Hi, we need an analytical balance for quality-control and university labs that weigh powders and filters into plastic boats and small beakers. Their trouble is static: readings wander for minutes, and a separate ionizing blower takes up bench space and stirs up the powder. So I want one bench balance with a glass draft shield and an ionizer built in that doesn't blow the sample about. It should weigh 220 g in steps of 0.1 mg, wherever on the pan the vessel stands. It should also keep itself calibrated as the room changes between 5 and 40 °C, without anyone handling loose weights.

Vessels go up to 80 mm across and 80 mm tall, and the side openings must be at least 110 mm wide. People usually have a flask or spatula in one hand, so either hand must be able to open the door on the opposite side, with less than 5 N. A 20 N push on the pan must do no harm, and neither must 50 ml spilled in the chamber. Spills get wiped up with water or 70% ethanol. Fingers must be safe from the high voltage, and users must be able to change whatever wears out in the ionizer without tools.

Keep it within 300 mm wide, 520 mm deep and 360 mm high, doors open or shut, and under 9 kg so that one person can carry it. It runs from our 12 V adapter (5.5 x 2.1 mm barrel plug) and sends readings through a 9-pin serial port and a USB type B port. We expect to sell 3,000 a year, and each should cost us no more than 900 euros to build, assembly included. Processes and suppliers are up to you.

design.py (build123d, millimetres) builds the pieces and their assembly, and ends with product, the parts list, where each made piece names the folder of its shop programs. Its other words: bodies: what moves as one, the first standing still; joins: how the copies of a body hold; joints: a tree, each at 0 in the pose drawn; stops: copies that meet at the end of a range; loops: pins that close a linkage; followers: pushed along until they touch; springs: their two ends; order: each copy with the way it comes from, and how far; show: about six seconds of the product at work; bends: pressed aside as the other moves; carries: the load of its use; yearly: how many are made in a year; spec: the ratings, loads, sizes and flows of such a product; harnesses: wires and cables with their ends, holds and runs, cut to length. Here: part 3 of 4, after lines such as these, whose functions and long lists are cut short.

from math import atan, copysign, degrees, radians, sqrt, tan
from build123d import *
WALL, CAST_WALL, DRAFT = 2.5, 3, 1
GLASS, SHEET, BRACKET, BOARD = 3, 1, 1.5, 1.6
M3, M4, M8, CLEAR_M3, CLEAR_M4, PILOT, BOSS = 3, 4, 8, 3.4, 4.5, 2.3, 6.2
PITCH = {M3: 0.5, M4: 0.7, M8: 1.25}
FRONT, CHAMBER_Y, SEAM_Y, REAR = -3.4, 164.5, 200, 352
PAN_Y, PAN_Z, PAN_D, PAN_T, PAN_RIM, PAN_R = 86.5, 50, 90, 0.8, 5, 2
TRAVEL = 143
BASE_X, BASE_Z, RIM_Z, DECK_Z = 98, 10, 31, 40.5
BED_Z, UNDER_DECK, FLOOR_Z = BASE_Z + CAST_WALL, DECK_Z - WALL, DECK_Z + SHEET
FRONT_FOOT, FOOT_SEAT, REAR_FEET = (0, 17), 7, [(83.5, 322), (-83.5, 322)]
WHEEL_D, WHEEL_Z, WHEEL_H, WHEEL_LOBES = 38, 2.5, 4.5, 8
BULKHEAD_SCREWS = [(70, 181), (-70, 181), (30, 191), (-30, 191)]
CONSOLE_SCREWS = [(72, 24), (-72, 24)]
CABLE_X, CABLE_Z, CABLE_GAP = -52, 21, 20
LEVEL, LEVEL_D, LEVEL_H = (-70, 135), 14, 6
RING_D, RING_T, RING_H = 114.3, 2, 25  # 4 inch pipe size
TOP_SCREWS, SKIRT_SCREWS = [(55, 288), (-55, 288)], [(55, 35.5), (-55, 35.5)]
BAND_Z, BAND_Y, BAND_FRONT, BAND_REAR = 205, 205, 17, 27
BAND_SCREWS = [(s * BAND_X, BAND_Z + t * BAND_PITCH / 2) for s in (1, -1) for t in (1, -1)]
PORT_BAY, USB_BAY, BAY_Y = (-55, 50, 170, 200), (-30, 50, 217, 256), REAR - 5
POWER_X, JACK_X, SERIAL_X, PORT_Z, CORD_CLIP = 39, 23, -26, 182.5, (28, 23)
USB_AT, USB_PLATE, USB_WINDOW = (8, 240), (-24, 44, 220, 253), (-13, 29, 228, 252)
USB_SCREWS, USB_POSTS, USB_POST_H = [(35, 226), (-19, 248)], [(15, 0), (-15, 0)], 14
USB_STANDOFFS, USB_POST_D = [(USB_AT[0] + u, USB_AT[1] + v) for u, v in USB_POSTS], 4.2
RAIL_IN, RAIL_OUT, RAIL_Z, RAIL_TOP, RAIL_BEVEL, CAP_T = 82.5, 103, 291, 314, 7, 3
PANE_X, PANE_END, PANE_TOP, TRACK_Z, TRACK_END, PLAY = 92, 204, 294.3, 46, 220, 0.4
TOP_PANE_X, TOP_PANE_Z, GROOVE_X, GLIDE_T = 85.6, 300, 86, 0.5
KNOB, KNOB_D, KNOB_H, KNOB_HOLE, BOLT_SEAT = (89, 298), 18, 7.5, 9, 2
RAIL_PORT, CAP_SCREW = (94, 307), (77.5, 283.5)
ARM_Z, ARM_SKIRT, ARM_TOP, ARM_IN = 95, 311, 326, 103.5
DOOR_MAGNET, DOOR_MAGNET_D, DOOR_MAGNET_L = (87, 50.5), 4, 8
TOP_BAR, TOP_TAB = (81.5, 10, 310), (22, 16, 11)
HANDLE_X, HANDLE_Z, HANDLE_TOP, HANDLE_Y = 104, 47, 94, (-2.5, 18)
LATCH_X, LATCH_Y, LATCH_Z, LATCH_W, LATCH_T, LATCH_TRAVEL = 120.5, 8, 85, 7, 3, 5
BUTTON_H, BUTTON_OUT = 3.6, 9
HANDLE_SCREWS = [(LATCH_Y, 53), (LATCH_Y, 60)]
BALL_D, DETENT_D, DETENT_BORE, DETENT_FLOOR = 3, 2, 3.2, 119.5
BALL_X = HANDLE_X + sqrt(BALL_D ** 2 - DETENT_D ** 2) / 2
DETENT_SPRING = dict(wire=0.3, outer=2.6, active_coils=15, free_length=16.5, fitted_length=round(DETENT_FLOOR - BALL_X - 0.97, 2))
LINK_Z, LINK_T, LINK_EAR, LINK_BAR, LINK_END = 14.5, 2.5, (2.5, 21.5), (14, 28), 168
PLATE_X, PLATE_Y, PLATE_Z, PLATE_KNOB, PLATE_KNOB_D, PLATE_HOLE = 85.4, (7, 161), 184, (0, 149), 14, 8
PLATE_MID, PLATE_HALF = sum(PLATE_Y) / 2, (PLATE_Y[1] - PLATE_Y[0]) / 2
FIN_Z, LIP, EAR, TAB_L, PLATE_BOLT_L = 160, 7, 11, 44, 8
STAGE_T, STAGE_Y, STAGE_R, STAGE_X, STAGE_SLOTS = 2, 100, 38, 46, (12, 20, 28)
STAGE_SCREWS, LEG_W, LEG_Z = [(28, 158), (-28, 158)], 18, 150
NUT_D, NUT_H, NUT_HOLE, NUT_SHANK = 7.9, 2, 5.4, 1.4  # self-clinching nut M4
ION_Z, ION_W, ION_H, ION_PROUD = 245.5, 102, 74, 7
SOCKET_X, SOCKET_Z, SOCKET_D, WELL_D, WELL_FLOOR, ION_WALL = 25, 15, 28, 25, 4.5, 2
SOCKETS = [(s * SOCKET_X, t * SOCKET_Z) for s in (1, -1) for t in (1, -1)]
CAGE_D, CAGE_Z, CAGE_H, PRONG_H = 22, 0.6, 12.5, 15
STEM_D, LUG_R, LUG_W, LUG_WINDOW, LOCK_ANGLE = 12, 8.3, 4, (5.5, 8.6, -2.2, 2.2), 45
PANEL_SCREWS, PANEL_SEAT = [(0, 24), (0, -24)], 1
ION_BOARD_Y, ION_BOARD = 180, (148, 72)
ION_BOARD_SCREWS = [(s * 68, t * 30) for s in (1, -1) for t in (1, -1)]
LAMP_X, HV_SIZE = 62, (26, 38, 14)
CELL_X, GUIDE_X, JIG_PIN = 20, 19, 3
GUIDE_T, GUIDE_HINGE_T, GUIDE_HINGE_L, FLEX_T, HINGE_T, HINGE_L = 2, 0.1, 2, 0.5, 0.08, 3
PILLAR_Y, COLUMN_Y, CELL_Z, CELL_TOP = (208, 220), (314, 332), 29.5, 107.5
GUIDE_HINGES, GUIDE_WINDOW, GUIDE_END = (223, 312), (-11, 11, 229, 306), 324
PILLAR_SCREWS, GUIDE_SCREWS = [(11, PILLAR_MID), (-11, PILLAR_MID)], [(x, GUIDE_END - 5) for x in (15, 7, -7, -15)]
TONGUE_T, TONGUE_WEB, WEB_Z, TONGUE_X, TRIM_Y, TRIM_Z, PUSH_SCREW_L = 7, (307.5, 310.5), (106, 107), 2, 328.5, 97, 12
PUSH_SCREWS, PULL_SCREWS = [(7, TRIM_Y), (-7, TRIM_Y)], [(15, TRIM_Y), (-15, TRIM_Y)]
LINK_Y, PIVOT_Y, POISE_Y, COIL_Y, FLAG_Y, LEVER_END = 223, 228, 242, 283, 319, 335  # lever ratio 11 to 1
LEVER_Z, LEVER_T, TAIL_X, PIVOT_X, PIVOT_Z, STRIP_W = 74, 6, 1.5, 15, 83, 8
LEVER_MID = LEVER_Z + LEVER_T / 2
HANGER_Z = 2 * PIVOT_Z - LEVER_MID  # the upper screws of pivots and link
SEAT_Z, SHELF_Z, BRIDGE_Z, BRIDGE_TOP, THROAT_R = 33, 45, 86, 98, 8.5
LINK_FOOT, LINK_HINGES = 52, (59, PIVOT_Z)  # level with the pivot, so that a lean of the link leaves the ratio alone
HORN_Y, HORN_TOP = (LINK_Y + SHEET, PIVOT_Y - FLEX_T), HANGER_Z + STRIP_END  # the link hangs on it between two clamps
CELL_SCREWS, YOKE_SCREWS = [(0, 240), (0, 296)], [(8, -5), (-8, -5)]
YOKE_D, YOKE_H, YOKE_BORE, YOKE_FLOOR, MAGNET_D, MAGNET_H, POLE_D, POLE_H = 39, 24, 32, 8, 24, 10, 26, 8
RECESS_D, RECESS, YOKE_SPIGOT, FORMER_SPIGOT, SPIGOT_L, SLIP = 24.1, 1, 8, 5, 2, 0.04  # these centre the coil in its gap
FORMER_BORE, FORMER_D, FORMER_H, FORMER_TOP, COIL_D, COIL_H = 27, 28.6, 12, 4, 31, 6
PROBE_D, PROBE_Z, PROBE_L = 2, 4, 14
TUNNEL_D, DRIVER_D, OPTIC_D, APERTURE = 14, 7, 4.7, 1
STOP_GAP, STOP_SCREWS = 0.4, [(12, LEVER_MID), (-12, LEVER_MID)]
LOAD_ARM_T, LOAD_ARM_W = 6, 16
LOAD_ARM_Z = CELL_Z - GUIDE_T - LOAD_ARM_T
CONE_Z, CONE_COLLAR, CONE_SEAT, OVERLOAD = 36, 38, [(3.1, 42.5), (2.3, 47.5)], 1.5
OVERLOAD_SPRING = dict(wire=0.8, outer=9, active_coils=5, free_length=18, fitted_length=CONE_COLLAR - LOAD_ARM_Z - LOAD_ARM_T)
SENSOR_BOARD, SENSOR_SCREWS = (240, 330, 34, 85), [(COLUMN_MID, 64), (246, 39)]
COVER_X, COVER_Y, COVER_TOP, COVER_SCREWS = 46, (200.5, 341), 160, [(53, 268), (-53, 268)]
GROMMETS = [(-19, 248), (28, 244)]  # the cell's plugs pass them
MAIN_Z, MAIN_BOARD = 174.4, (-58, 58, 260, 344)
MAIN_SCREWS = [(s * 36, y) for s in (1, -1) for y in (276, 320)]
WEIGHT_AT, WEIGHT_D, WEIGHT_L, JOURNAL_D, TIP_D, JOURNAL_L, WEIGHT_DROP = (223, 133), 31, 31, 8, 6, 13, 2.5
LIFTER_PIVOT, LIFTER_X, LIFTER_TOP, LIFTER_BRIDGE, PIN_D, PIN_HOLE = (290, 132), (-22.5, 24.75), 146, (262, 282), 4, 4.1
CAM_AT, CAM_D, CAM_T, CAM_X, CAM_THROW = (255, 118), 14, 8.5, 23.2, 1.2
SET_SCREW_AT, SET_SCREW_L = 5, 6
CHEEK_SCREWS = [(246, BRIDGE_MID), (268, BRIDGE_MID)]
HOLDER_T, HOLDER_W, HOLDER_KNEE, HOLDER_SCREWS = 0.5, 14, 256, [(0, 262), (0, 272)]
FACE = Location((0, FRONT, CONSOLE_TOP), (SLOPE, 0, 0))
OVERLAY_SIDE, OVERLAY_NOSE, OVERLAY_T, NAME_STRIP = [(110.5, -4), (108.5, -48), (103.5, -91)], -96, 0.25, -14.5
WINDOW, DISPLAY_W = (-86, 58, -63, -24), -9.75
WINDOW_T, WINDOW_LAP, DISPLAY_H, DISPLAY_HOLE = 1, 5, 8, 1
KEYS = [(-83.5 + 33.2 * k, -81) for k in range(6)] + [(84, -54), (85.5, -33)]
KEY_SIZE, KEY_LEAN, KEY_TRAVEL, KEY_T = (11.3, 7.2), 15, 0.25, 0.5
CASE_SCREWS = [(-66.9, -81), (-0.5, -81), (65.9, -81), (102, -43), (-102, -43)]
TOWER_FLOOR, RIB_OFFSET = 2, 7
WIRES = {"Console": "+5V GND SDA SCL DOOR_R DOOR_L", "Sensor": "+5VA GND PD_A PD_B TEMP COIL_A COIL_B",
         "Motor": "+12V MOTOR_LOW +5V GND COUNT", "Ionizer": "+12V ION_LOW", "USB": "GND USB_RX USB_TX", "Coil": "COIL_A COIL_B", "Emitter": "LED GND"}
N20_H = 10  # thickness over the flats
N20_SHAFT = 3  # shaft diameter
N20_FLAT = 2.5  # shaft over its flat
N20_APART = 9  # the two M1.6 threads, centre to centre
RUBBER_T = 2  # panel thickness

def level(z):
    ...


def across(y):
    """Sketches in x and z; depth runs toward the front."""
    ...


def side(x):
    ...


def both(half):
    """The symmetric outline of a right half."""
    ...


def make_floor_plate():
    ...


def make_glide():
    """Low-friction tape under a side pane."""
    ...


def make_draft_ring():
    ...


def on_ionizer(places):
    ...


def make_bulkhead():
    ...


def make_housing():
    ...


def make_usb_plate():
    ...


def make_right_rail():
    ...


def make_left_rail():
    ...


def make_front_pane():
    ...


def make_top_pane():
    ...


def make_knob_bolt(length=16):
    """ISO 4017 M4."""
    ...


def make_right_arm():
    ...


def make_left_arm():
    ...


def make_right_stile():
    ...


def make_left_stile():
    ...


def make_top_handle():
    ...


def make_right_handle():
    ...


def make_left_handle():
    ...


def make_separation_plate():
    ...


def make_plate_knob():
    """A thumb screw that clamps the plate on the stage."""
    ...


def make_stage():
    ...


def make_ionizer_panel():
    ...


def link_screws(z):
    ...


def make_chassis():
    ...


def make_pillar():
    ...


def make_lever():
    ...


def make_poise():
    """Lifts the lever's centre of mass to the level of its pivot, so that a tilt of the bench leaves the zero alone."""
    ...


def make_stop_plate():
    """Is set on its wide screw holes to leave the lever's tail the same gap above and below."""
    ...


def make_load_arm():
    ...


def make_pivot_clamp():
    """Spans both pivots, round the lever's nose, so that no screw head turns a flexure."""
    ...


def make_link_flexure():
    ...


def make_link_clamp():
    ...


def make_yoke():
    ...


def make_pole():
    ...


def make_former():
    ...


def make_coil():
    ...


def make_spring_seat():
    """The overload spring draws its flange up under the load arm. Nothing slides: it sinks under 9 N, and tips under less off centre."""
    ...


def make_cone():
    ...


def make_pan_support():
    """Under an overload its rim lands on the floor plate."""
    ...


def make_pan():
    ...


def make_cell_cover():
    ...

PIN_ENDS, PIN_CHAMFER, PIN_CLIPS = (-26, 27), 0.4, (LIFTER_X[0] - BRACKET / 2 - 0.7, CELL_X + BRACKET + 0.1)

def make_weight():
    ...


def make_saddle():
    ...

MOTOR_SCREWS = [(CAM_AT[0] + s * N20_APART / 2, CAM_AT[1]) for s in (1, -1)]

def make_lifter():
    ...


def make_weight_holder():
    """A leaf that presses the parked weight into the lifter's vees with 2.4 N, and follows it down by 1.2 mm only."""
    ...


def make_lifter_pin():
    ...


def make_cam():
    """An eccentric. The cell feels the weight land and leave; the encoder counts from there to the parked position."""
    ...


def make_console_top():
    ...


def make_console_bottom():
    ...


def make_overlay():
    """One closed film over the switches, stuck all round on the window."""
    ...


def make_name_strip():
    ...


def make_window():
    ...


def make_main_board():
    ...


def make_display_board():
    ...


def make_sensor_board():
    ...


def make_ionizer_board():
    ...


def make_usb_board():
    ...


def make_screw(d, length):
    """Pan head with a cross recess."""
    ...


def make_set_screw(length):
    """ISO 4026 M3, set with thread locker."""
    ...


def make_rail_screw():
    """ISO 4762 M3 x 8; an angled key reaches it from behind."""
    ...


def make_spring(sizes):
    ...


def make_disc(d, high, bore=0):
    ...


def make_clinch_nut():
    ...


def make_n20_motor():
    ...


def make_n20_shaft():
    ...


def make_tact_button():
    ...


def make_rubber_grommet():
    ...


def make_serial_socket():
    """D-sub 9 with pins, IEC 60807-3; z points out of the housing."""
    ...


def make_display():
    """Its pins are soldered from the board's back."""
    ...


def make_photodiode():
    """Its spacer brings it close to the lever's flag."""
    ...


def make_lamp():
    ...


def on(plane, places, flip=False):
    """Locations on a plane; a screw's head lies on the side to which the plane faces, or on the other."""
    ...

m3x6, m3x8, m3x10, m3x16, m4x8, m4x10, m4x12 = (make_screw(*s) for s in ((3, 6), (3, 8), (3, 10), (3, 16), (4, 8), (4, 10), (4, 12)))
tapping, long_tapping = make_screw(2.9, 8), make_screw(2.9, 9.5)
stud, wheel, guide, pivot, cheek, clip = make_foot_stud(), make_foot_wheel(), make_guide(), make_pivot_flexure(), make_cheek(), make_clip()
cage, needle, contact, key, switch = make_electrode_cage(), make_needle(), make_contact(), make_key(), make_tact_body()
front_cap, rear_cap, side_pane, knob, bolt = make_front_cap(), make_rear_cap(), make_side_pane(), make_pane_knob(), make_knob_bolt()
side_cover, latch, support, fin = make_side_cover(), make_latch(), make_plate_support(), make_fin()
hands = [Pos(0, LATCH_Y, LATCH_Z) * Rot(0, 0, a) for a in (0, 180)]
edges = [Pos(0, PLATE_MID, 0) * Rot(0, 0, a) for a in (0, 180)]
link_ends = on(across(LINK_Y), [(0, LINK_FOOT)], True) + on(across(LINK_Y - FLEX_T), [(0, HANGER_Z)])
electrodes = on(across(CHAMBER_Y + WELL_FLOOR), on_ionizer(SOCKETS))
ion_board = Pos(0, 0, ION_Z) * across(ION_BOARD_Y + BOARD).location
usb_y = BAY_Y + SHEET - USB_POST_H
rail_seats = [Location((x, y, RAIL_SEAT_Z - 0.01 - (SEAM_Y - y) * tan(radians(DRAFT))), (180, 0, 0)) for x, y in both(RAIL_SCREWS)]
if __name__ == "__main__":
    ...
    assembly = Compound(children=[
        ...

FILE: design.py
        *[Pos(s * (PANE_X + GLASS / 2), 0, DECK_Z) * make_glide() for s in (1, -1)],  # Glide
        Pos(*LEVEL, FLOOR_Z - LEVEL_H) * make_disc(LEVEL_D, LEVEL_H),  # Bubble level-1
        Pos(0, 0, DECK_Z) * make_floor_plate(),  # Floor plate-1
        Pos(0, PAN_Y, FLOOR_Z) * make_draft_ring(),  # Draft ring-1

        Location() * make_chassis(),  # Chassis-1
        *[p * m4x12 for p in on(level(SEAT_Z - CAST_WALL), CELL_SCREWS, True)],  # Cell screw
        Location() * make_pillar(),  # Pillar-1
        *[Pos(0, 0, z) * guide for z in (CELL_Z - GUIDE_T, CELL_TOP)],  # Guide
        *[p * m3x8 for p in on(level(CELL_Z - GUIDE_T), GUIDE_SCREWS, True) + on(level(CELL_TOP + GUIDE_T), GUIDE_SCREWS)],  # Guide screw
        *[p * make_set_screw(PUSH_SCREW_L) for p in on(level(TRIM_Z + PUSH_SCREW_L), PUSH_SCREWS)],  # Push screw
        *[p * m3x16 for p in on(level(CELL_TOP), PULL_SCREWS)],  # Pull screw
        Pos(0, 0, LOAD_ARM_Z) * make_load_arm(),  # Load arm-1
        *[p * m3x16 for p in on(level(LOAD_ARM_Z), PILLAR_SCREWS, True)],  # Load arm screw
        Location() * make_saddle(),  # Saddle-1
        *[p * m3x10 for p in on(level(CELL_TOP + GUIDE_T + BRACKET), PILLAR_SCREWS)],  # Saddle screw
        Location() * make_lever(),  # Lever-1
        Pos(0, POISE_Y) * make_poise(),  # Poise-1
        *[p * pivot for p in on(across(PIVOT_Y), both([(PIVOT_X, 0)]))],  # Pivot flexure
        *[across(PIVOT_Y - FLEX_T).location * Location((0, z), a) * make_pivot_clamp() for z, a in ((HANGER_Z, 0), (LEVER_MID, 180))],  # Pivot clamp
        *[p * m3x6 for z in (HANGER_Z, LEVER_MID) for p in on(across(PIVOT_Y - FLEX_T - SHEET), both([(PIVOT_X, z)]))],  # Pivot screw
        across(LINK_Y).location * make_link_flexure(),  # Link flexure-1
        *[p * make_link_clamp() for p in link_ends + on(across(HORN_Y[0]), [(0, HANGER_Z)])],  # Link clamp
        *[p * q * m3x6 for p in link_ends for q in on(level(SHEET), link_screws(0))],  # Link screw
        across(COLUMN_Y[1] + BRACKET).location * make_stop_plate(),  # Stop plate-1
        *[p * m3x6 for p in on(across(COLUMN_Y[1] + BRACKET), STOP_SCREWS, True)],  # Stop screw
        Pos(0, COIL_Y, SHELF_Z) * make_yoke(),  # Yoke-1
        *[Pos(0, COIL_Y) * p * m3x16 for p in on(level(SEAT_Z), YOKE_SCREWS, True)],  # Yoke screw
        Pos(0, COIL_Y, SHELF_Z + YOKE_FLOOR - RECESS) * make_disc(MAGNET_D, MAGNET_H),  # Magnet-1
        Pos(0, COIL_Y, SHELF_Z + YOKE_H - POLE_H) * make_pole(),  # Pole-1
        Pos(0, COIL_Y, LEVER_Z) * make_former(),  # Former-1
        Pos(0, COIL_Y, LEVER_Z - FORMER_H + 0.5) * make_coil(),  # Coil-1
        Pos(0, COIL_Y, LEVER_Z + LEVER_T) * m3x10,  # Coil screw-1
        side(CELL_X).location * Pos(COIL_Y, SHELF_Z + PROBE_Z) * make_disc(PROBE_D, -PROBE_L),  # Thermistor-1
        side(CELL_X).location * Pos(FLAG_Y, LEVER_MID) * make_photodiode(),
        side(-CELL_X).location * Pos(FLAG_Y, LEVER_MID) * make_disc(OPTIC_D, 6),  # Emitter-1
        side(CELL_X).location * make_sensor_board(),  # Sensor board-1
        *[p * m3x8 for p in on(side(CELL_X + BOARD), SENSOR_SCREWS)],  # Sensor screw
        Pos(0, PAN_Y) * make_spring_seat(),  # Spring seat-1
        Pos(0, PAN_Y, LOAD_ARM_Z + LOAD_ARM_T) * make_spring(OVERLOAD_SPRING),  # Overload spring-1
        Pos(0, PAN_Y) * make_cone(),  # Cone-1
        Pos(0, PAN_Y) * make_pan_support(),  # Pan support-1
        Pos(0, PAN_Y, PAN_Z) * make_pan(),  # Pan-1

        *[side(x).location * cheek for x in (CELL_X, -CELL_X - BRACKET)],  # Cheek
        *[p * m3x8 for s in (1, -1) for p in on(side(s * (CELL_X + BRACKET)), CHEEK_SCREWS, s < 0)],  # Cheek screw
        side(0).location * Pos(*WEIGHT_AT) * make_weight(),  # Weight-1
        Location() * make_lifter(),  # Lifter-1
        side(0).location * Pos(*LIFTER_PIVOT) * make_lifter_pin(),  # Lifter pin-1
        *[side(x).location * Pos(*LIFTER_PIVOT) * clip for x in PIN_CLIPS],  # Clip
        side(CELL_X).location * Pos(*CAM_AT) * make_n20_motor(),  # Motor-1
        side(CELL_X).location * Pos(*CAM_AT) * make_n20_shaft(),  # Motor shaft-1
        *[p * make_screw(1.6, 3) for p in on(side(CELL_X + BRACKET), MOTOR_SCREWS)],  # Motor screw
        side(CAM_X).location * Pos(*CAM_AT) * Pos(0, CAM_THROW) * make_cam(),  # Cam-1
        Pos(CAM_X + SET_SCREW_AT, *CAM_AT) * Pos(0, 0, N20_FLAT - N20_SHAFT / 2 + SET_SCREW_L) * make_set_screw(SET_SCREW_L),  # Set screw-1
        Location() * make_cell_cover(),  # Cell cover-1
        *[p * m3x10 for p in on(level(DECK_Z + CAST_WALL), COVER_SCREWS)],  # Cover screw
        Location() * make_weight_holder(),  # Weight holder-1
        *[p * m3x6 for p in on(level(COVER_TOP - RUBBER_T - HOLDER_T), HOLDER_SCREWS, True)],  # Holder screw
        *[Pos(*p, COVER_TOP) * make_rubber_grommet() for p in GROMMETS],  # Grommet
        Pos(0, 0, MAIN_Z) * make_main_board(),  # Main board-1
        Location((SERIAL_X, MAIN_BOARD[3], PORT_Z), (90, 180, 0)) * make_serial_socket(),  # Serial socket-1
        *[p * m3x8 for p in on(level(MAIN_Z + BOARD), MAIN_SCREWS)],  # Main board screw

        Location() * make_bulkhead(),  # Bulkhead-1
        *[p * m4x12 for p in on(level(UNDER_DECK - CAST_WALL), BULKHEAD_SCREWS, True)],  # Bulkhead screw
        Pos(0, 0, ION_Z) * across(CHAMBER_Y).location * make_ionizer_panel(),  # Ionizer panel-1
        *[p * tapping for p in on(across(CHAMBER_Y + CAST_WALL), on_ionizer(PANEL_SCREWS), True)],  # Panel screw
        *[p * cage for p in electrodes],  # Electrode cage
        *[p * needle for p in electrodes],  # Needle
        ion_board * make_ionizer_board(),  # Ionizer board-1
        *[ion_board * Location((x, z, BOARD), (0, 0, 180 * (x < 0))) * contact for x, z in SOCKETS],  # Contact
        ion_board * Pos(0, 0, -HV_SIZE[2] / 2) * Box(*HV_SIZE),  # High-voltage supply-1
        ion_board * Pos(LAMP_X, 0, BOARD) * make_lamp(),  # Lamp-1
        *[p * m3x8 for p in on(across(ION_BOARD_Y + BOARD), on_ionizer(ION_BOARD_SCREWS), True)],  # Ionizer screw
        Location() * make_stage(),  # Stage-1
        Pos(*PLATE_KNOB, PLATE_Z - STAGE_T) * make_clinch_nut(),  # Stage nut-1
        *[p * m3x8 for p in on(across(CHAMBER_Y - STAGE_T), STAGE_SCREWS)],  # Stage screw
        Pos(0, 0, PLATE_Z) * make_separation_plate(),  # Separation plate-1
        *[p * Pos(PLATE_X, 0, PLATE_Z) * support for p in edges],  # Plate support
        *[p * side(PLATE_X - GLASS).location * fin for p in edges],  # Fin
        Pos(*PLATE_KNOB, PLATE_Z + GLASS) * make_plate_knob(),  # Plate knob-1
        Pos(*PLATE_KNOB, PLATE_Z + GLASS + BOLT_SEAT) * make_knob_bolt(PLATE_BOLT_L),  # Plate bolt-1

        Location() * make_housing(),  # Housing-1
        *[p * m3x8 for p in on(across(SEAM_Y + WALL), TOP_SCREWS, True) + on(across(REAR), SKIRT_SCREWS, True)],  # Housing screw
        *[Pos(0, 0, BAND_Z) * Rot(0, a, 0) * side_cover for a in (0, 180)],  # Side cover
        *[p * long_tapping for p in on(across(REAR + 2), BAND_SCREWS, True)],  # Side cover screw
        across(BAY_Y + SHEET).location * make_usb_plate(),  # USB plate-1
        *[p * make_disc(USB_POST_D, USB_POST_H, M3) for p in on(across(BAY_Y + SHEET), USB_STANDOFFS)],  # Standoff
        across(usb_y).location * Pos(*USB_AT) * make_usb_board(),  # USB board-1
        *[p * m3x8 for p in on(across(usb_y - BOARD), USB_STANDOFFS)],  # USB board screw
        *[p * tapping for p in on(across(BAY_Y + SHEET), USB_SCREWS, True)],  # USB plate screw

        Location() * make_right_rail(),  # Right rail-1
        Location() * make_left_rail(),  # Left rail-1
        *[p * make_rail_screw() for p in rail_seats],  # Rail screw
        *[p * front_cap for p in (across(CAP_T).location, Rot(0, 0, 180) * across(0).location)],  # Front cap
        *[Pos(0, REAR) * p * rear_cap for p in (across(CAP_T).location, Rot(0, 0, 180) * across(0).location)],  # Rear cap
        *[p * m4x10 for p in on(across(REAR + CAP_T), both([RAIL_PORT]), True)],  # Rail end screw
        *[p * long_tapping for p in on(across(REAR + CAP_T), both([CAP_SCREW]), True)],  # Rear cap screw
        across(0).location * make_front_pane(),  # Front pane-1
        *[p * knob for p in on(across(-GLASS), both([KNOB]))],  # Pane knob
        *[p * bolt for p in on(across(-GLASS - BOLT_SEAT), both([KNOB]))],  # Knob bolt
        *[side(x).location * side_pane for x in (PANE_X, -PANE_X - GLASS)],  # Side pane
        Location() * make_right_stile(),  # Right stile-1
        Location() * make_left_stile(),  # Left stile-1
        *[p * make_disc(DOOR_MAGNET_D, DOOR_MAGNET_L) for p in on(across(CAP_T), both([DOOR_MAGNET]), True)],  # Door magnet
        Location() * make_right_arm(),  # Right arm-1
        Location() * make_left_arm(),  # Left arm-1
        Pos(0, 0, TOP_PANE_Z) * make_top_pane(),  # Top pane-1
        Location() * make_top_handle(),  # Top handle-1
        Location() * make_right_handle(),  # Right handle-1
        Location() * make_left_handle(),  # Left handle-1
        *[p * long_tapping for s in (1, -1) for p in on(side(s * (HANDLE_X - LINK_T)), HANDLE_SCREWS, s > 0)],  # Handle screw
        *[p * Pos(LATCH_X, 0) * latch for p in hands],  # Latch
        *[p * Pos(BALL_X, 0) * Sphere(BALL_D / 2) for p in hands],  # Detent ball
        *[p * Location((DETENT_FLOOR, 0, 0), (0, -90, 0)) * make_spring(DETENT_SPRING) for p in hands],  # Detent spring

        FACE * make_console_bottom(),  # Console bottom-1
        *[p * m4x8 for p in on(across(FRONT - WALL), CONSOLE_SCREWS)],  # Console screw
        FACE * make_console_top(),  # Console top-1
        *[FACE * p * long_tapping for p in on(level(DISPLAY_W - BOARD - TOWER_FLOOR), CASE_SCREWS, True)],  # Case screw
        FACE * Pos(0, 0, -OVERLAY_T - WINDOW_T) * make_window(),  # Window-1
        FACE * Pos(0, 0, -OVERLAY_T) * make_overlay(),  # Overlay-1
        FACE * Pos(0, 0, -OVERLAY_T) * make_name_strip(),  # Name strip-1
        FACE * Pos(0, 0, DISPLAY_W - BOARD) * make_display_board(),  # Display board-1
        FACE * Pos(0, 0, DISPLAY_W) * make_display(),  # Display-1
        *[FACE * Pos(*p) * key for p in KEYS[:5]],  # Key
        FACE * Pos(*KEYS[5]) * key,  # Zero key-1
        *[FACE * Pos(*p) * key for p in KEYS[6:]],  # Function key
        *[FACE * Pos(*p, DISPLAY_W) * switch for p in KEYS],  # Switch
        *[FACE * Pos(*p, DISPLAY_W) * make_tact_button() for p in KEYS],  # Switch button
    ])


# ======== The product
def copies(name, count):
    return [f"{name}-{k + 1}" for k in range(count)]


def made(material, finish, *names, **more):
    return {n: {"folder": n.lower().replace(" ", "_"), "material": material, "finish": finish, **more} for n in names}


def bought(what, *names, **more):
    return {n: {"bought": what, **more} for n in names}


WHITE, WHITE_PAINT, BRIGHT = "#ebeae4 plastic", "#e6e6dc paint", "polished stainless steel"
MOTOR, SWITCH = "micro metal gear motor N20, 12 V, 100 rpm, encoder", "tactile switch 6 x 6 x 9.5, surface mount, 2.6 N"
PIECES = {
    **made("aluminium A380", WHITE_PAINT, "Base", "Bulkhead"),
    **made("aluminium A380", "aluminium", "Cell cover", "Pan support"),
    **made("ABS", WHITE, "Deck", "Housing", "Side cover", "Front cap", "Rear cap", "Pane knob", "Right arm", "Left arm", "Right stile",
           "Left stile", "Top handle", "Right handle", "Left handle", "Plate support", "Plate knob", "Console top", "Console bottom"),
    **made("ABS", "#3a3b38 plastic", "Foot wheel"),
    **made("rubber PU", "#1c1f20 plastic", "Key"),
    **made("rubber PU", "#ee3c50 plastic", "Zero key", folder="key"),
    **made("rubber PU", "#1c3782 plastic", "Function key", folder="key"),
    **made("PC V0", WHITE, "Ionizer panel", "Electrode cage"),
    **made("PC", "clear", "Window"),
    **made("acetal (POM)", "#62b4e0 plastic", "Latch"),
    **made("brass C360", "brass", "Cam", "Poise", "Spring seat"),
    **made("PET", "#b4bfc4 plastic", "Name strip"),
    **made("PET", "#b4bfc4 plastic", "Overlay", flexible=True),
    **made("soda-lime glass", "clear", "Front pane", "Side pane", "Top pane"),
    **made("soda-lime glass", "clear green glass", "Separation plate", "Fin"),
    **made("aluminium 6063-T6", "grey anodised aluminium", "Right rail", "Left rail"),
    **made("aluminium 6061-T6", "aluminium", "Chassis", "Pillar", "Lever", "Load arm", "Former"),
    **made("aluminium 5052-H32", "aluminium", "Saddle", "Pivot clamp", "Link clamp"),
    **made("stainless steel 304", BRIGHT, "Floor plate", "Draft ring"),
    **made("stainless steel 304", "stainless steel", "Stage", "Cross link", "USB plate", "Stop plate", "Lifter", "Cheek"),
    **made("stainless steel 303", "stainless steel", "Front foot", "Foot stud", "Cone", "Lifter pin"),
    **made("stainless steel 316", BRIGHT, "Pan", "Weight"),
    **made("stainless steel 304", "stainless steel", "Overload spring", "Detent spring"),
    **made("free-cutting steel 11SMnPb30", "nickel", "Yoke", "Pole"),
    **made("aluminium 7075-T6", "aluminium", "Guide"),
    **made("aluminium 7075-T6", "aluminium", "Pivot flexure", "Link flexure", flexible=True),
    **made("stainless spring steel 301", "stainless steel", "Weight holder", flexible=True),
    **made("phosphor bronze", "bronze", "Contact", flexible=True),
    **made("tungsten", "steel", "Needle"),
    **made("copper winding", "copper", "Coil"),
    **made("FR4", "green plastic", "Main board", "Display board", "Sensor board", "Ionizer board", "USB board"),
    **bought("ISO7045 M3x6 brass", "Pivot screw", "Link screw", material="brass", finish="brass"),
    **bought("ISO7045 M3x10 brass", "Coil screw", "Saddle screw", material="brass", finish="brass"),
    **bought("ISO7045 M3x16 brass", "Load arm screw", "Pull screw", material="brass", finish="brass"),
    **bought("ISO4026 M3x12 brass", "Push screw", material="brass", finish="brass"),
    **bought("ISO7045 M3x8", "Guide screw", "Sensor screw", "Cheek screw", "Main board screw", "Ionizer screw", "Stage screw",
             "Housing screw", "USB board screw"),
    **bought("ISO4762 M3x8", "Rail screw"),
    **bought("ISO7045 M1.6x3", "Motor screw"),
    **bought("ISO7045 M3x6", "Holder screw", "Stop screw"),
    **bought("ISO7045 M3x10", "Cover screw"),
    **bought("ISO7045 M3x16", "Yoke screw"),
    **bought("ISO7045 M4x8", "Earth screw", "Console screw"),
    **bought("ISO7045 M4x10", "Rail end screw"),
    **bought("ISO7045 M4x12", "Cell screw", "Bulkhead screw"),
    **bought("ISO10642 M3x8 stainless", "Deck screw", material="stainless steel"),
    **bought("ISO4026 M3x6", "Set screw"),
    **bought("ISO4017 M4x16", "Knob bolt"),
    **bought("ISO4017 M4x8", "Plate bolt"),
    **bought("TAPPING 2.9x8", "Panel screw", "USB plate screw"),
    **bought("TAPPING 2.9x9.5", "Side cover screw", "Rear cap screw", "Case screw", "Handle screw"),
    **bought("self-clinching nut M4 for stainless sheet, 5.4 hole", "Stage nut", material="stainless steel", finish="steel", grams=0.7,
             threads=[{"male": False, "d": M4, "pitch": PITCH[M4], "from": [0, 0, NUT_SHANK], "to": [0, 0, -NUT_H]}]),
    **bought("self-clinching standoff M3 x 14 for stainless sheet, 4.2 hole", "Standoff", material="stainless steel", finish="steel", grams=0.9,
             threads=[{"male": False, "d": M3, "pitch": PITCH[M3], "from": [0, 0, USB_POST_H], "to": [0, 0, 0]}]),
    **bought("DIN6799 3.2", "Clip"),
    **bought("BALL 3", "Detent ball"),
    **bought("MAGNET 24x10 samarium-cobalt", "Magnet"),
    **bought("MAGNET 4x8", "Door magnet"),
    **bought("rubber grommet for a 16 mm hole, 16 x 12, 2 mm panel", "Grommet", material="rubber", finish="black rubber", grams=1.44, flexible=True),
    **bought("rubber blanking plug for a 12 mm hole", "Hook cap", material="rubber", finish="black rubber", grams=0.7),
    **bought("circular bubble level 14 x 6, glass vial", "Bubble level", material="glass", finish="#cfe0b8 plastic", grams=1.6),
    **bought("slideway tape 3 x 0.5, etched and self-adhesive on its back", "Glide", material="PTFE slideway liner", finish="white plastic", grams=1.1),
    **bought("self-adhesive cord clip for a 4 mm cord", "Cord clip", material="pa6", finish="white plastic", grams=0.3),
    **bought(MOTOR, "Motor", material="steel", finish="zinc steel", grams=10.5, threads=[
        {"male": False, "d": 1.6, "pitch": 0.35, "from": [x, 0, 0], "to": [x, 0, -1.5]} for x in (-N20_APART / 2, N20_APART / 2)]),
    **bought(MOTOR, "Motor shaft", material="steel", finish="steel", grams=1.5),
    **bought(SWITCH, "Switch", material="pa6", finish="black plastic", grams=0.25),
    **bought(SWITCH, "Switch button", material="pom", finish="grey plastic", grams=0.025),
    **bought("backlit segment LCD module 148 x 43, I2C, 5 V 0.3 W", "Display", material="glass", finish="#141c44 plastic", grams=60),
    **bought("infrared LED in a TO-18 can, with leads, 1.2 V 0.005 W", "Emitter", material="steel", finish="steel", grams=0.3),
    **bought("split photodiode, two cells of 1.2 x 0.6, in a TO-18 can, on a spacer", "Photodiode", material="steel", finish="steel", grams=0.9),
    **bought("NTC probe 10k, 2 x 14", "Thermistor", material="epoxy", finish="black plastic", grams=0.1),
    **bought("potted high-voltage module, 12 V 1 W in, bipolar 4 kV out", "High-voltage supply", material="epoxy", finish="black plastic", grams=25),
    **bought("D-sub 9 connector, right angle, with jack posts", "Serial socket", material="PBT", finish="black plastic", grams=9),
    **bought("green LED 3 mm on a spacer, 2 V 0.02 W", "Lamp", material="epoxy", finish="green plastic", grams=0.3),
}
PIECES["Base"]["threads"] = [{"male": False, "d": M8, "pitch": 1.25, "from": [*p, BASE_Z], "to": [*p, BED_Z + 11]} for p in REAR_FEET]
PIECES["Foot stud"]["threads"] = [{"male": True, "d": M8, "pitch": 1.25, "from": [0, 0, 9.5], "to": [0, 0, 26]}]

X, Y, Z, LEFT, AHEAD, DOWN = [1, 0, 0], [0, 1, 0], [0, 0, 1], [-1, 0, 0], [0, -1, 0], [0, 0, -1]
FACE_UP = list(Plane(FACE).z_dir)
FACE_DOWN = [-c for c in FACE_UP]
KEY_PADS = copies("Key", 5) + ["Zero key-1"] + copies("Function key", 2)
KEY_NAMES = [f"{n} key" for n in ("power", "calibrate", "mode", "range", "print", "zero", "ion", "select")]
SIDES = [("right", "Right", 1, 1), ("left", "Left", 2, -1)]
FOUR = range(1, 5)
FULCRUM_Y, HANGER_Y = PIVOT_Y - FLEX_T / 2, LINK_Y - FLEX_T / 2
LEVER_SWING = degrees(atan(STOP_GAP / (COLUMN_Y[1] + BRACKET - FULCRUM_Y)))
GUIDE_SWING, PEG_LIFT, PLATE_TURNS = [-0.02, 0.02], 3.5, 2160
DOORS = "handles", "right door", "left door", "top door"
SHIELD_OPEN = {"right latch": LATCH_TRAVEL, "right door": TRAVEL, "top door": TRAVEL}


def put(names, way=Z, travel=30, **more):
    return {"put": [names] if isinstance(names, str) else names, "from": way, "travel": travel, **more}


def group(name, first, *steps):
    return {"group": name, "steps": [{"put": [first]}, *steps]}


def joint(name, kind, base, at, axis, span=None, **more):
    return {"name": name, "type": kind, "on": base, "moves": name, "at": list(at), "axis": axis, **({"range": span} if span else {}), **more}


def stop(name, at, *pair):
    return {"joint": name, "at": at, "between": pair}


ORDER = [
    group("magnet", "Yoke-1", put("Magnet-1"), put("Pole-1")),
    group("coil", "Former-1", put("Coil-1", DOWN)),
    group("pillar", "Pillar-1", put("Link flexure-1", Y), put("Link clamp-1", Y), put(copies("Link screw", 2), Y)),
    group("drive", "Cheek-1", put(["Motor-1", "Motor shaft-1"], LEFT), put(copies("Motor screw", 2), X)),
    group("cell", "Chassis-1", put(copies("Push screw", 2) + copies("Pull screw", 2)),
          {"put": ["@magnet"], "path": [[0, 0, 3], [60, 0, 0]]}, put(copies("Yoke screw", 2), DOWN),
          {"put": ["@coil"], "path": [[0, 0, 8], [60, 0, 0]]}, {"put": ["Lever-1"], "path": [[0, 0, 2.5], [0, -120, 0]]},
          put("Coil screw-1"), put("Poise-1"),
          put(copies("Pivot flexure", 2), AHEAD), put(copies("Pivot clamp", 2), AHEAD), put(copies("Pivot screw", 4), AHEAD), put("@pillar", AHEAD),
          put("Guide-2"), put(copies("Guide screw", 8)[4:]), put("Saddle-1"), put(copies("Saddle screw", 2)),
          put("Guide-1", DOWN), put(copies("Guide screw", 4), DOWN), put("Load arm-1", DOWN), put(copies("Load arm screw", 2), DOWN),
          put(["Link clamp-2", "Link clamp-3"], X), put(copies("Link screw", 4)[2:], AHEAD), put("Stop plate-1", Y), put(copies("Stop screw", 2), Y),
          put("Spring seat-1", DOWN), put("Overload spring-1"), put("Cone-1"),
          put("Emitter-1", LEFT), put(["Photodiode-1", "Thermistor-1"], X), put("Sensor board-1", X), put(copies("Sensor screw", 2), X),
          put("Weight-1"), put("@drive", X, 70), put(copies("Cheek screw", 2), X),
          put("Cheek-2", LEFT), put(["Cheek screw-3", "Cheek screw-4"], LEFT),
          {"put": ["Lifter-1"], "path": [[0, 0, -3.3], [0, 13, 0], [0, 0, 40]]}, put("Lifter pin-1", LEFT, 60), put(copies("Clip", 2), AHEAD, 8),
          put("Cam-1", X), put("Set screw-1")),
    *[group(f"foot {k}", f"Foot stud-{k}", put(f"Foot wheel-{k}")) for k in (1, 2)],
    put("Base-1"), put("Front foot-1", DOWN), put("@foot 1", DOWN), put("@foot 2", DOWN), put("Hook cap-1", DOWN), put("Earth screw-1", Y),
    put("Cord clip-1", Y), put("Cross link-1"), put("@cell", Z, 60), put(copies("Cell screw", 2), DOWN),
    group("deck", "Deck-1", put("Bubble level-1"), put(copies("Glide", 2))), put("@deck", Z, 150), put(copies("Deck screw", 2)),
    group("cover", "Cell cover-1", put(copies("Grommet", 2), Z, 10), put("Weight holder-1", DOWN, 130), put(copies("Holder screw", 2), DOWN, 130)),
    put("@cover", Z, 130), put(copies("Cover screw", 2)),
    group("main board", "Main board-1", put("Serial socket-1")), put("@main board"), put(copies("Main board screw", 4)),
    group("ionizer board", "Ionizer board-1", put(copies("Contact", 4) + ["Lamp-1"], AHEAD), put("High-voltage supply-1", Y)),
    group("stage", "Stage-1", put("Stage nut-1", DOWN)),
    group("bulkhead", "Bulkhead-1", put(["Right rail-1", "Left rail-1"]), put(copies("Rail screw", 4), DOWN),
          put("Ionizer panel-1", AHEAD), put(copies("Panel screw", 2), Y), put("@ionizer board", Y, 50), put(copies("Ionizer screw", 4), Y),
          put("@stage", AHEAD), put(copies("Stage screw", 2), AHEAD)),
    put("@bulkhead", Z, 160), put(copies("Bulkhead screw", 4), DOWN),
    put("Housing-1", Y, 170), put(copies("Housing screw", 4), Y),
    group("usb", "USB plate-1", put(copies("Standoff", 2), Y), put("USB board-1", AHEAD), put(copies("USB board screw", 2), AHEAD)),
    put("@usb", Y, 40), put(copies("USB plate screw", 2), Y), put(copies("Side cover", 2), Y, 160), put(copies("Side cover screw", 4), Y),
    put(copies("Rear cap", 2), Y), put(copies("Rail end screw", 2) + copies("Rear cap screw", 2), Y),
    put(copies("Front cap", 2), AHEAD), {"put": ["Floor plate-1"], "path": [[0, 0, 9], [0, -200, 0]]},
    *[step for name, hand, k, s in SIDES for step in (
        group(f"{name} handle", f"{hand} handle-1", *[put(f"{n}-{k}", [-s, 0, 0]) for n in ("Latch", "Detent spring", "Detent ball")]),
        put(f"@{name} handle", [s, 0, 0]), put([f"Handle screw-{2 * k - 1}", f"Handle screw-{2 * k}"], [-s, 0, 0]),
        group(f"{name} door", f"Side pane-{k}", put(f"{hand} stile-1", AHEAD), put(f"Door magnet-{k}", Y)),
        put(f"@{name} door", AHEAD, 230), {"put": [f"{hand} arm-1"], "path": [[0, 0, 5], [80 * s, 0, 0]]})],
    group("top door", "Top pane-1", put("Top handle-1")), put("@top door", AHEAD, 230),
    put("Pan support-1"), put("Pan-1"), put("Draft ring-1"),
    *[step for k, (x, z) in zip(FOUR, on_ionizer(SOCKETS)) for step in (
        group(f"electrode {k}", f"Needle-{k}", put(f"Electrode cage-{k}", AHEAD)),
        put(f"@electrode {k}", AHEAD, turn={"at": [x, CHAMBER_Y, z], "axis": AHEAD, "angle": LOCK_ANGLE}))],
    group("plate", "Separation plate-1", put("Plate support-1", X), put("Plate support-2", LEFT), put(copies("Fin", 2), DOWN)),
    {"put": ["@plate"], "path": [[0, 0, 4], [0, -200, 0]]}, group("plate knob", "Plate bolt-1", put("Plate knob-1")), put("@plate knob", Z, 12),
    put("Front pane-1", AHEAD),
    *[step for k in (1, 2) for step in (group(f"knob {k}", f"Knob bolt-{k}", put(f"Pane knob-{k}", AHEAD)), put(f"@knob {k}", AHEAD))],
    put("Console bottom-1", AHEAD), put(copies("Console screw", 2), AHEAD),
    group("display", "Display board-1", put("Display-1", FACE_UP),
          *[put([f"Switch-{k}", f"Switch button-{k}"], FACE_UP) for k in range(1, len(KEYS) + 1)]),
    group("console", "Console top-1", put("Window-1", FACE_UP), put(["Overlay-1", "Name strip-1"], FACE_UP), put(KEY_PADS, FACE_UP),
          put("@display", FACE_DOWN)),
    put("@console", FACE_UP, 50), put(copies("Case screw", 5), FACE_DOWN, 40),
]


def plug(board, ref="J1"):
    return {"board": f"{board} board-1", "ref": ref}


def tape(copy, at, along, **more):
    return {"by": "tape", "on": copy, "at": at, "along": along, **more}


def harness(name, after, start, end, way, size="AWG28", amps=0.1, **holds):
    colours = "red", "black", "white", "yellow", "green", "blue", "orange"
    wires = [[net, f"a.{k + 1}", f"b.{k + 1}", f"{size} {colours[k]}", amps] for k, net in enumerate(WIRES[name].split())]
    return {"name": name, "after": after, "ends": {"a": start, "b": end}, "holds": holds, "runs": [["a", *way, "b"]], "wires": wires}


MOTOR_EYE, SENSOR_EYE = ([*p, COVER_TOP] for p in GROMMETS)
HARNESSES = [
    harness("Coil", "Sensor screw-1", {"on": "Coil-1", "by": "lead", "at": [10.6, COIL_Y - 10.6, 68.5], "out": Z, "row": [1, 1, 0], "pitch": 1},
            {**plug("Sensor", "J2"), "by": "solder", "out": LEFT}, [22, [11, 272.5, 79]], "AWG40", 0.025),
    harness("Emitter", "Sensor screw-1", {"on": "Emitter-1", "by": "lead", "at": [-CELL_X, FLAG_Y, LEVER_MID], "out": LEFT, "row": Y, "pitch": 1.5},
            {**plug("Sensor", "J3"), "by": "solder", "out": LEFT}, [75, [-30, 314, 68], [-15, 308, 59]], "AWG30", 0.004),
    harness("Sensor", "Main board screw-1", plug("Main", "J5"), {**plug("Sensor"), "after": "@cell"},
            [160, [30, 254, 198], [28, 244, 185], SENSOR_EYE, [34, 238, 112], "board", 26],
            board=tape("Sensor board-1", [23.2, 243, 75], DOWN, after="@cell")),
    harness("Motor", "Main board screw-1", plug("Main", "J6"),
            {"on": "Motor-1", "by": "lead", "at": [-6.5, CAM_AT[0], CAM_AT[1] + N20_H / 2], "out": Z, "row": Y, "pitch": 1.5, "after": "@cell"},
            [105, [-13, 256, 197], [-19, 248, 185], MOTOR_EYE]),
    harness("Console", "Main board screw-1", plug("Main", "J4"), plug("Display"),
            [145, [-47, 245, 200], [-47, 225, 175], "cover", 140, [-62, 222, 42], [CABLE_X, 195, 30], "rear", 112, "front", 110,
             [CABLE_X, FRONT, 26], [-35, -18, 24]],
            cover=tape("Cell cover-1", [-46.5, 225, 100], DOWN), rear=tape("Deck-1", [CABLE_X, 155, 36], AHEAD, after="Bubble level-1"),
            front=tape("Deck-1", [CABLE_X, 45, 36], AHEAD, after="Bubble level-1")),
    harness("Ionizer", "Bulkhead screw-1", plug("Main", "J7"), plug("Ionizer"), [115, [-20, 245, 215]]),
    harness("USB", "Bulkhead screw-1", plug("Main", "J8"), plug("USB", "J2"), [150, [9, 260, 235], [9, 295, 250]]),
]


def act(name, moved, grip, at, by, *curve):
    return {"act": name, "joint": moved, "from": curve[0][0], "to": curve[-1][0], "grip": grip, "at": list(at), "hold": "Base-1", "by": by,
            "curve": curve, "source": "worked"}


ACTS = [
    act("level with a rear foot", "right foot", "Foot wheel-1", (REAR_FEET[0][0] + WHEEL_D / 2, REAR_FEET[0][1], WHEEL_Z + 2),
        [["Foot stud-1", "Base-1"], "weight of the balance on the thread"], (0, 40), (20, 35), (360, 35)),
    act("key press", "zero key", "Zero key-1", (FACE * Pos(*KEYS[5], KEY_T)).position, ["Overlay-1", "snap dome of the bought switch"],
        (0, 0), (0.15, 3.2), (0.2, 2.4), (KEY_TRAVEL, 3.7)),
    act("uncouple a door", "right latch", "Latch-1", (LATCH_X + BUTTON_OUT - 1, LATCH_Y, LATCH_Z + BUTTON_H / 2),
        ["Detent spring-1", ["Detent ball-1", "Cross link-1"]], (0, 0), (0.2, 3.5), (1, 0.9), (4, 0.9), (4.7, -0.3), (LATCH_TRAVEL, 0)),
    act("slide the lower handles", "handles", "Right handle-1", (125.5, LATCH_Y, 72), [["Cross link-1", "Base-1"]],
        (0, 0.8), (5, 0.6), (TRAVEL, 0.6)),
    act("slide a side pane open", "right door", "Right arm-1", (125.5, LATCH_Y, 115), [["Side pane-1", "Glide-1"]],
        (0, 1), (5, 0.8), (TRAVEL, 0.8)),
    act("slide the top pane open", "top door", "Top handle-1", (0, TOP_TAB[2] / 2, ARM_TOP), [["Top pane-1", "Right rail-1"]],
        (0, 1.1), (5, 0.8), (TRAVEL, 0.8)),
    act("load the pan to its stop", "cone", "Pan-1", (0, PAN_Y, PAN_Z), ["Overload spring-1"], (0, 8.8), (OVERLOAD, 10.8)),
    act("lift the draft ring", "ring", "Draft ring-1", (RING_D / 2, PAN_Y, FLOOR_Z + RING_H - 5), [], (0, 1.4), (PEG_LIFT, 1.4)),
    act("lift the pan", "pan", "Pan-1", (PAN_D / 2, PAN_Y, PAN_Z - PAN_RIM / 2), [], (0, 0.5), (30, 0.5)),
    act("undo the plate's knob", "plate knob", "Plate knob-1", (PLATE_KNOB_D / 2, PLATE_KNOB[1], PLATE_Z + GLASS + 3),
        [["Plate knob-1", "Separation plate-1"], "hand-tight thread"], (0, 60), (30, 3), (PLATE_TURNS, 2)),
    act("lift the separation plate", "plate", "Plate support-1", (PLATE_X + WALL, PLATE_MID, PLATE_Z), [], (0, 2.6), (PEG_LIFT, 2.6)),
    act("unlock an electrode", "electrode 2", "Electrode cage-2", (SOCKET_X + CAGE_D / 2, CHAMBER_Y - ION_PROUD - 1, ION_Z - SOCKET_Z),
        [["Contact-2", "Needle-2"], ["Electrode cage-2", "Ionizer panel-1"]],
        (0, 2), (2, 10), (4, 75), (5, 27), (37, 27), (38, -3), (41, 2), (LOCK_ANGLE, 2)),
    act("undo a pane knob", "right knob", "Pane knob-1", (KNOB[0] + KNOB_D / 2, -GLASS - 5, KNOB[1]),
        [["Pane knob-1", "Front pane-1"], "hand-tight thread"], (0, 100), (30, 5), (4320, 3)),
]

product = {
    "name": "Analytical balance 220 g with ionizer",
    "yearly": 3000,
    "pieces": PIECES,
    "bodies": {
        "frame": ["Base-1"],
        "pillar": ["Pillar-1", "Load arm-1", "Saddle-1", "Link clamp-1", "Overload spring-1", *copies("Link screw", 2), *copies("Load arm screw", 2),
                   *copies("Saddle screw", 2)],
        "lower guide": ["Guide-1"],
        "upper guide": ["Guide-2"],
        "link": ["Link flexure-1"],
        "lever": ["Lever-1", "Poise-1", "Former-1", "Coil-1", "Coil screw-1", "Link clamp-2", "Link clamp-3", "Pivot clamp-2",
                  *copies("Link screw", 4)[2:], *copies("Pivot screw", 4)[2:]],
        "cone": ["Cone-1", "Spring seat-1", "Pan support-1"],
        "pan": ["Pan-1"],
        "ring": ["Draft ring-1"],
        "cam": ["Cam-1", "Set screw-1", "Motor shaft-1"],
        "lifter": ["Lifter-1"],
        "weight": ["Weight-1"],
        "handles": ["Cross link-1", "Right handle-1", "Left handle-1", *copies("Handle screw", 4)],
        **{f"{n} door": [f"Side pane-{k}", f"{hand} stile-1", f"{hand} arm-1", f"Door magnet-{k}"] for n, hand, k, _ in SIDES},
        **{f"{n} latch": [f"Latch-{k}", f"Detent spring-{k}"] for n, _, k, _ in SIDES},
        **{f"{n} ball": [f"Detent ball-{k}"] for n, _, k, _ in SIDES},
        **{f"{n} foot": [f"Foot stud-{k}", f"Foot wheel-{k}"] for n, _, k, _ in SIDES},
        **{f"{n} knob": [f"Knob bolt-{k}", f"Pane knob-{k}"] for n, _, k, _ in SIDES},
        "top door": ["Top pane-1", "Top handle-1"],
        "plate": ["Separation plate-1", *copies("Plate support", 2), *copies("Fin", 2)],
        "plate knob": ["Plate bolt-1", "Plate knob-1"],
        **{f"electrode {k}": [f"Electrode cage-{k}", f"Needle-{k}"] for k in FOUR},
        **{n: [cap, f"Switch button-{k + 1}"] for k, (n, cap) in enumerate(zip(KEY_NAMES, KEY_PADS))},
    },
    "joins": [
        ["Magnet-1", "Yoke-1", "glue"], ["Pole-1", "Magnet-1", "glue"], ["Coil-1", "Former-1", "glue"],
        ["Serial socket-1", "Main board-1", "solder"], ["Pan support-1", "Cone-1", "rests"], ["Floor plate-1", "Deck-1", "rests"],
        ["Emitter-1", "Chassis-1", "glue"], ["Photodiode-1", "Chassis-1", "glue"], ["Thermistor-1", "Yoke-1", "glue"],
        ["Photodiode-1", "Sensor board-1", "solder"], ["Thermistor-1", "Sensor board-1", "solder"], ["Cord clip-1", "Base-1", "glue"],
        ["Bubble level-1", "Deck-1", "glue"], ["Top handle-1", "Top pane-1", "glue"], ["Plate knob-1", "Plate bolt-1", "overmould"],
        ["Overlay-1", "Console top-1", "glue"], ["Name strip-1", "Console top-1", "glue"], *[[c, "Overlay-1", "glue"] for c in ["Window-1", *KEY_PADS]],
        *[[c, "Display board-1", "solder"] for c in ["Display-1", *copies("Switch", len(KEYS))]],
        *[[c, "Ionizer board-1", "solder"] for c in ["High-voltage supply-1", "Lamp-1", *copies("Contact", 4)]],
        *[[f"Electrode cage-{k}", f"Needle-{k}", "overmould"] for k in FOUR],
        *[j for _, hand, k, _ in SIDES for j in (
            [f"Foot wheel-{k}", f"Foot stud-{k}", "overmould"], [f"Pane knob-{k}", f"Knob bolt-{k}", "overmould"],
            [f"{hand} stile-1", f"Side pane-{k}", "glue"], [f"{hand} arm-1", f"{hand} stile-1", "glue"],
            [f"Door magnet-{k}", f"{hand} stile-1", "glue"], [f"Front cap-{k}", f"{hand} rail-1", "glue"],
            [f"Plate support-{k}", "Separation plate-1", "glue"], [f"Fin-{k}", f"Plate support-{k}", "glue"],
            [f"Glide-{k}", "Deck-1", "glue"], ["Floor plate-1", f"Deck screw-{k}", "rests"],
            [f"Standoff-{k}", "USB plate-1", "press"])], ["Stage nut-1", "Stage-1", "press"],  # clinched
    ],
    "joints": [
        # The coil's force holds the lever at null against the load; unpowered, it lies on a stop
        joint("lever", "hinge", "frame", (0, FULCRUM_Y, PIVOT_Z), X, [-LEVER_SWING, LEVER_SWING], flexes="Pivot flexure-1", holds_by="load"),
        joint("link", "hinge", "lever", (0, HANGER_Y, LINK_HINGES[1]), X, [-0.5, 0.5], flexes="Link flexure-1"),
        joint("lower guide", "hinge", "frame", (0, GUIDE_HINGES[1], CELL_Z - GUIDE_T), X, GUIDE_SWING, flexes="Guide-1"),
        joint("upper guide", "hinge", "frame", (0, GUIDE_HINGES[1], CELL_TOP), X, GUIDE_SWING, flexes="Guide-2"),
        joint("pillar", "hinge", "lower guide", (0, GUIDE_HINGES[0], CELL_Z - GUIDE_T), X, GUIDE_SWING, flexes="Guide-1"),
        # Only the spring seat's straight sinking is a joint, not its tipping
        joint("cone", "slide", "pillar", (0, PAN_Y, LOAD_ARM_Z + 4), DOWN, [0, OVERLOAD], after=SHIELD_OPEN),
        joint("pan", "slide", "cone", (0, PAN_Y, PAN_Z), Z, [0, 30], lifts_off=True, comes_out=True, after=SHIELD_OPEN),
        # Ring and plate are carried right out; only the first lift is a joint
        joint("ring", "slide", "frame", (0, PAN_Y, FLOOR_Z), Z, [0, PEG_LIFT], lifts_off=True, after=SHIELD_OPEN),
        joint("plate", "slide", "frame", (*PLATE_KNOB, PLATE_Z), Z, [0, PEG_LIFT], lifts_off=True, after={**SHIELD_OPEN, "plate knob": PLATE_TURNS}),
        joint("plate knob", "screw", "frame", (*PLATE_KNOB, PLATE_Z), Z, [0, PLATE_TURNS], pitch=PITCH[M4], comes_out=True, after=SHIELD_OPEN),
        joint("cam", "hinge", "frame", (CELL_X, *CAM_AT), X, holds_by=["Motor-1", "Motor shaft-1"]),
        joint("lifter", "hinge", "frame", (0, *LIFTER_PIVOT), X, [0, 4.2]),
        joint("weight", "slide", "frame", (0, *WEIGHT_AT), DOWN, [0, WEIGHT_DROP], lifts_off=True),
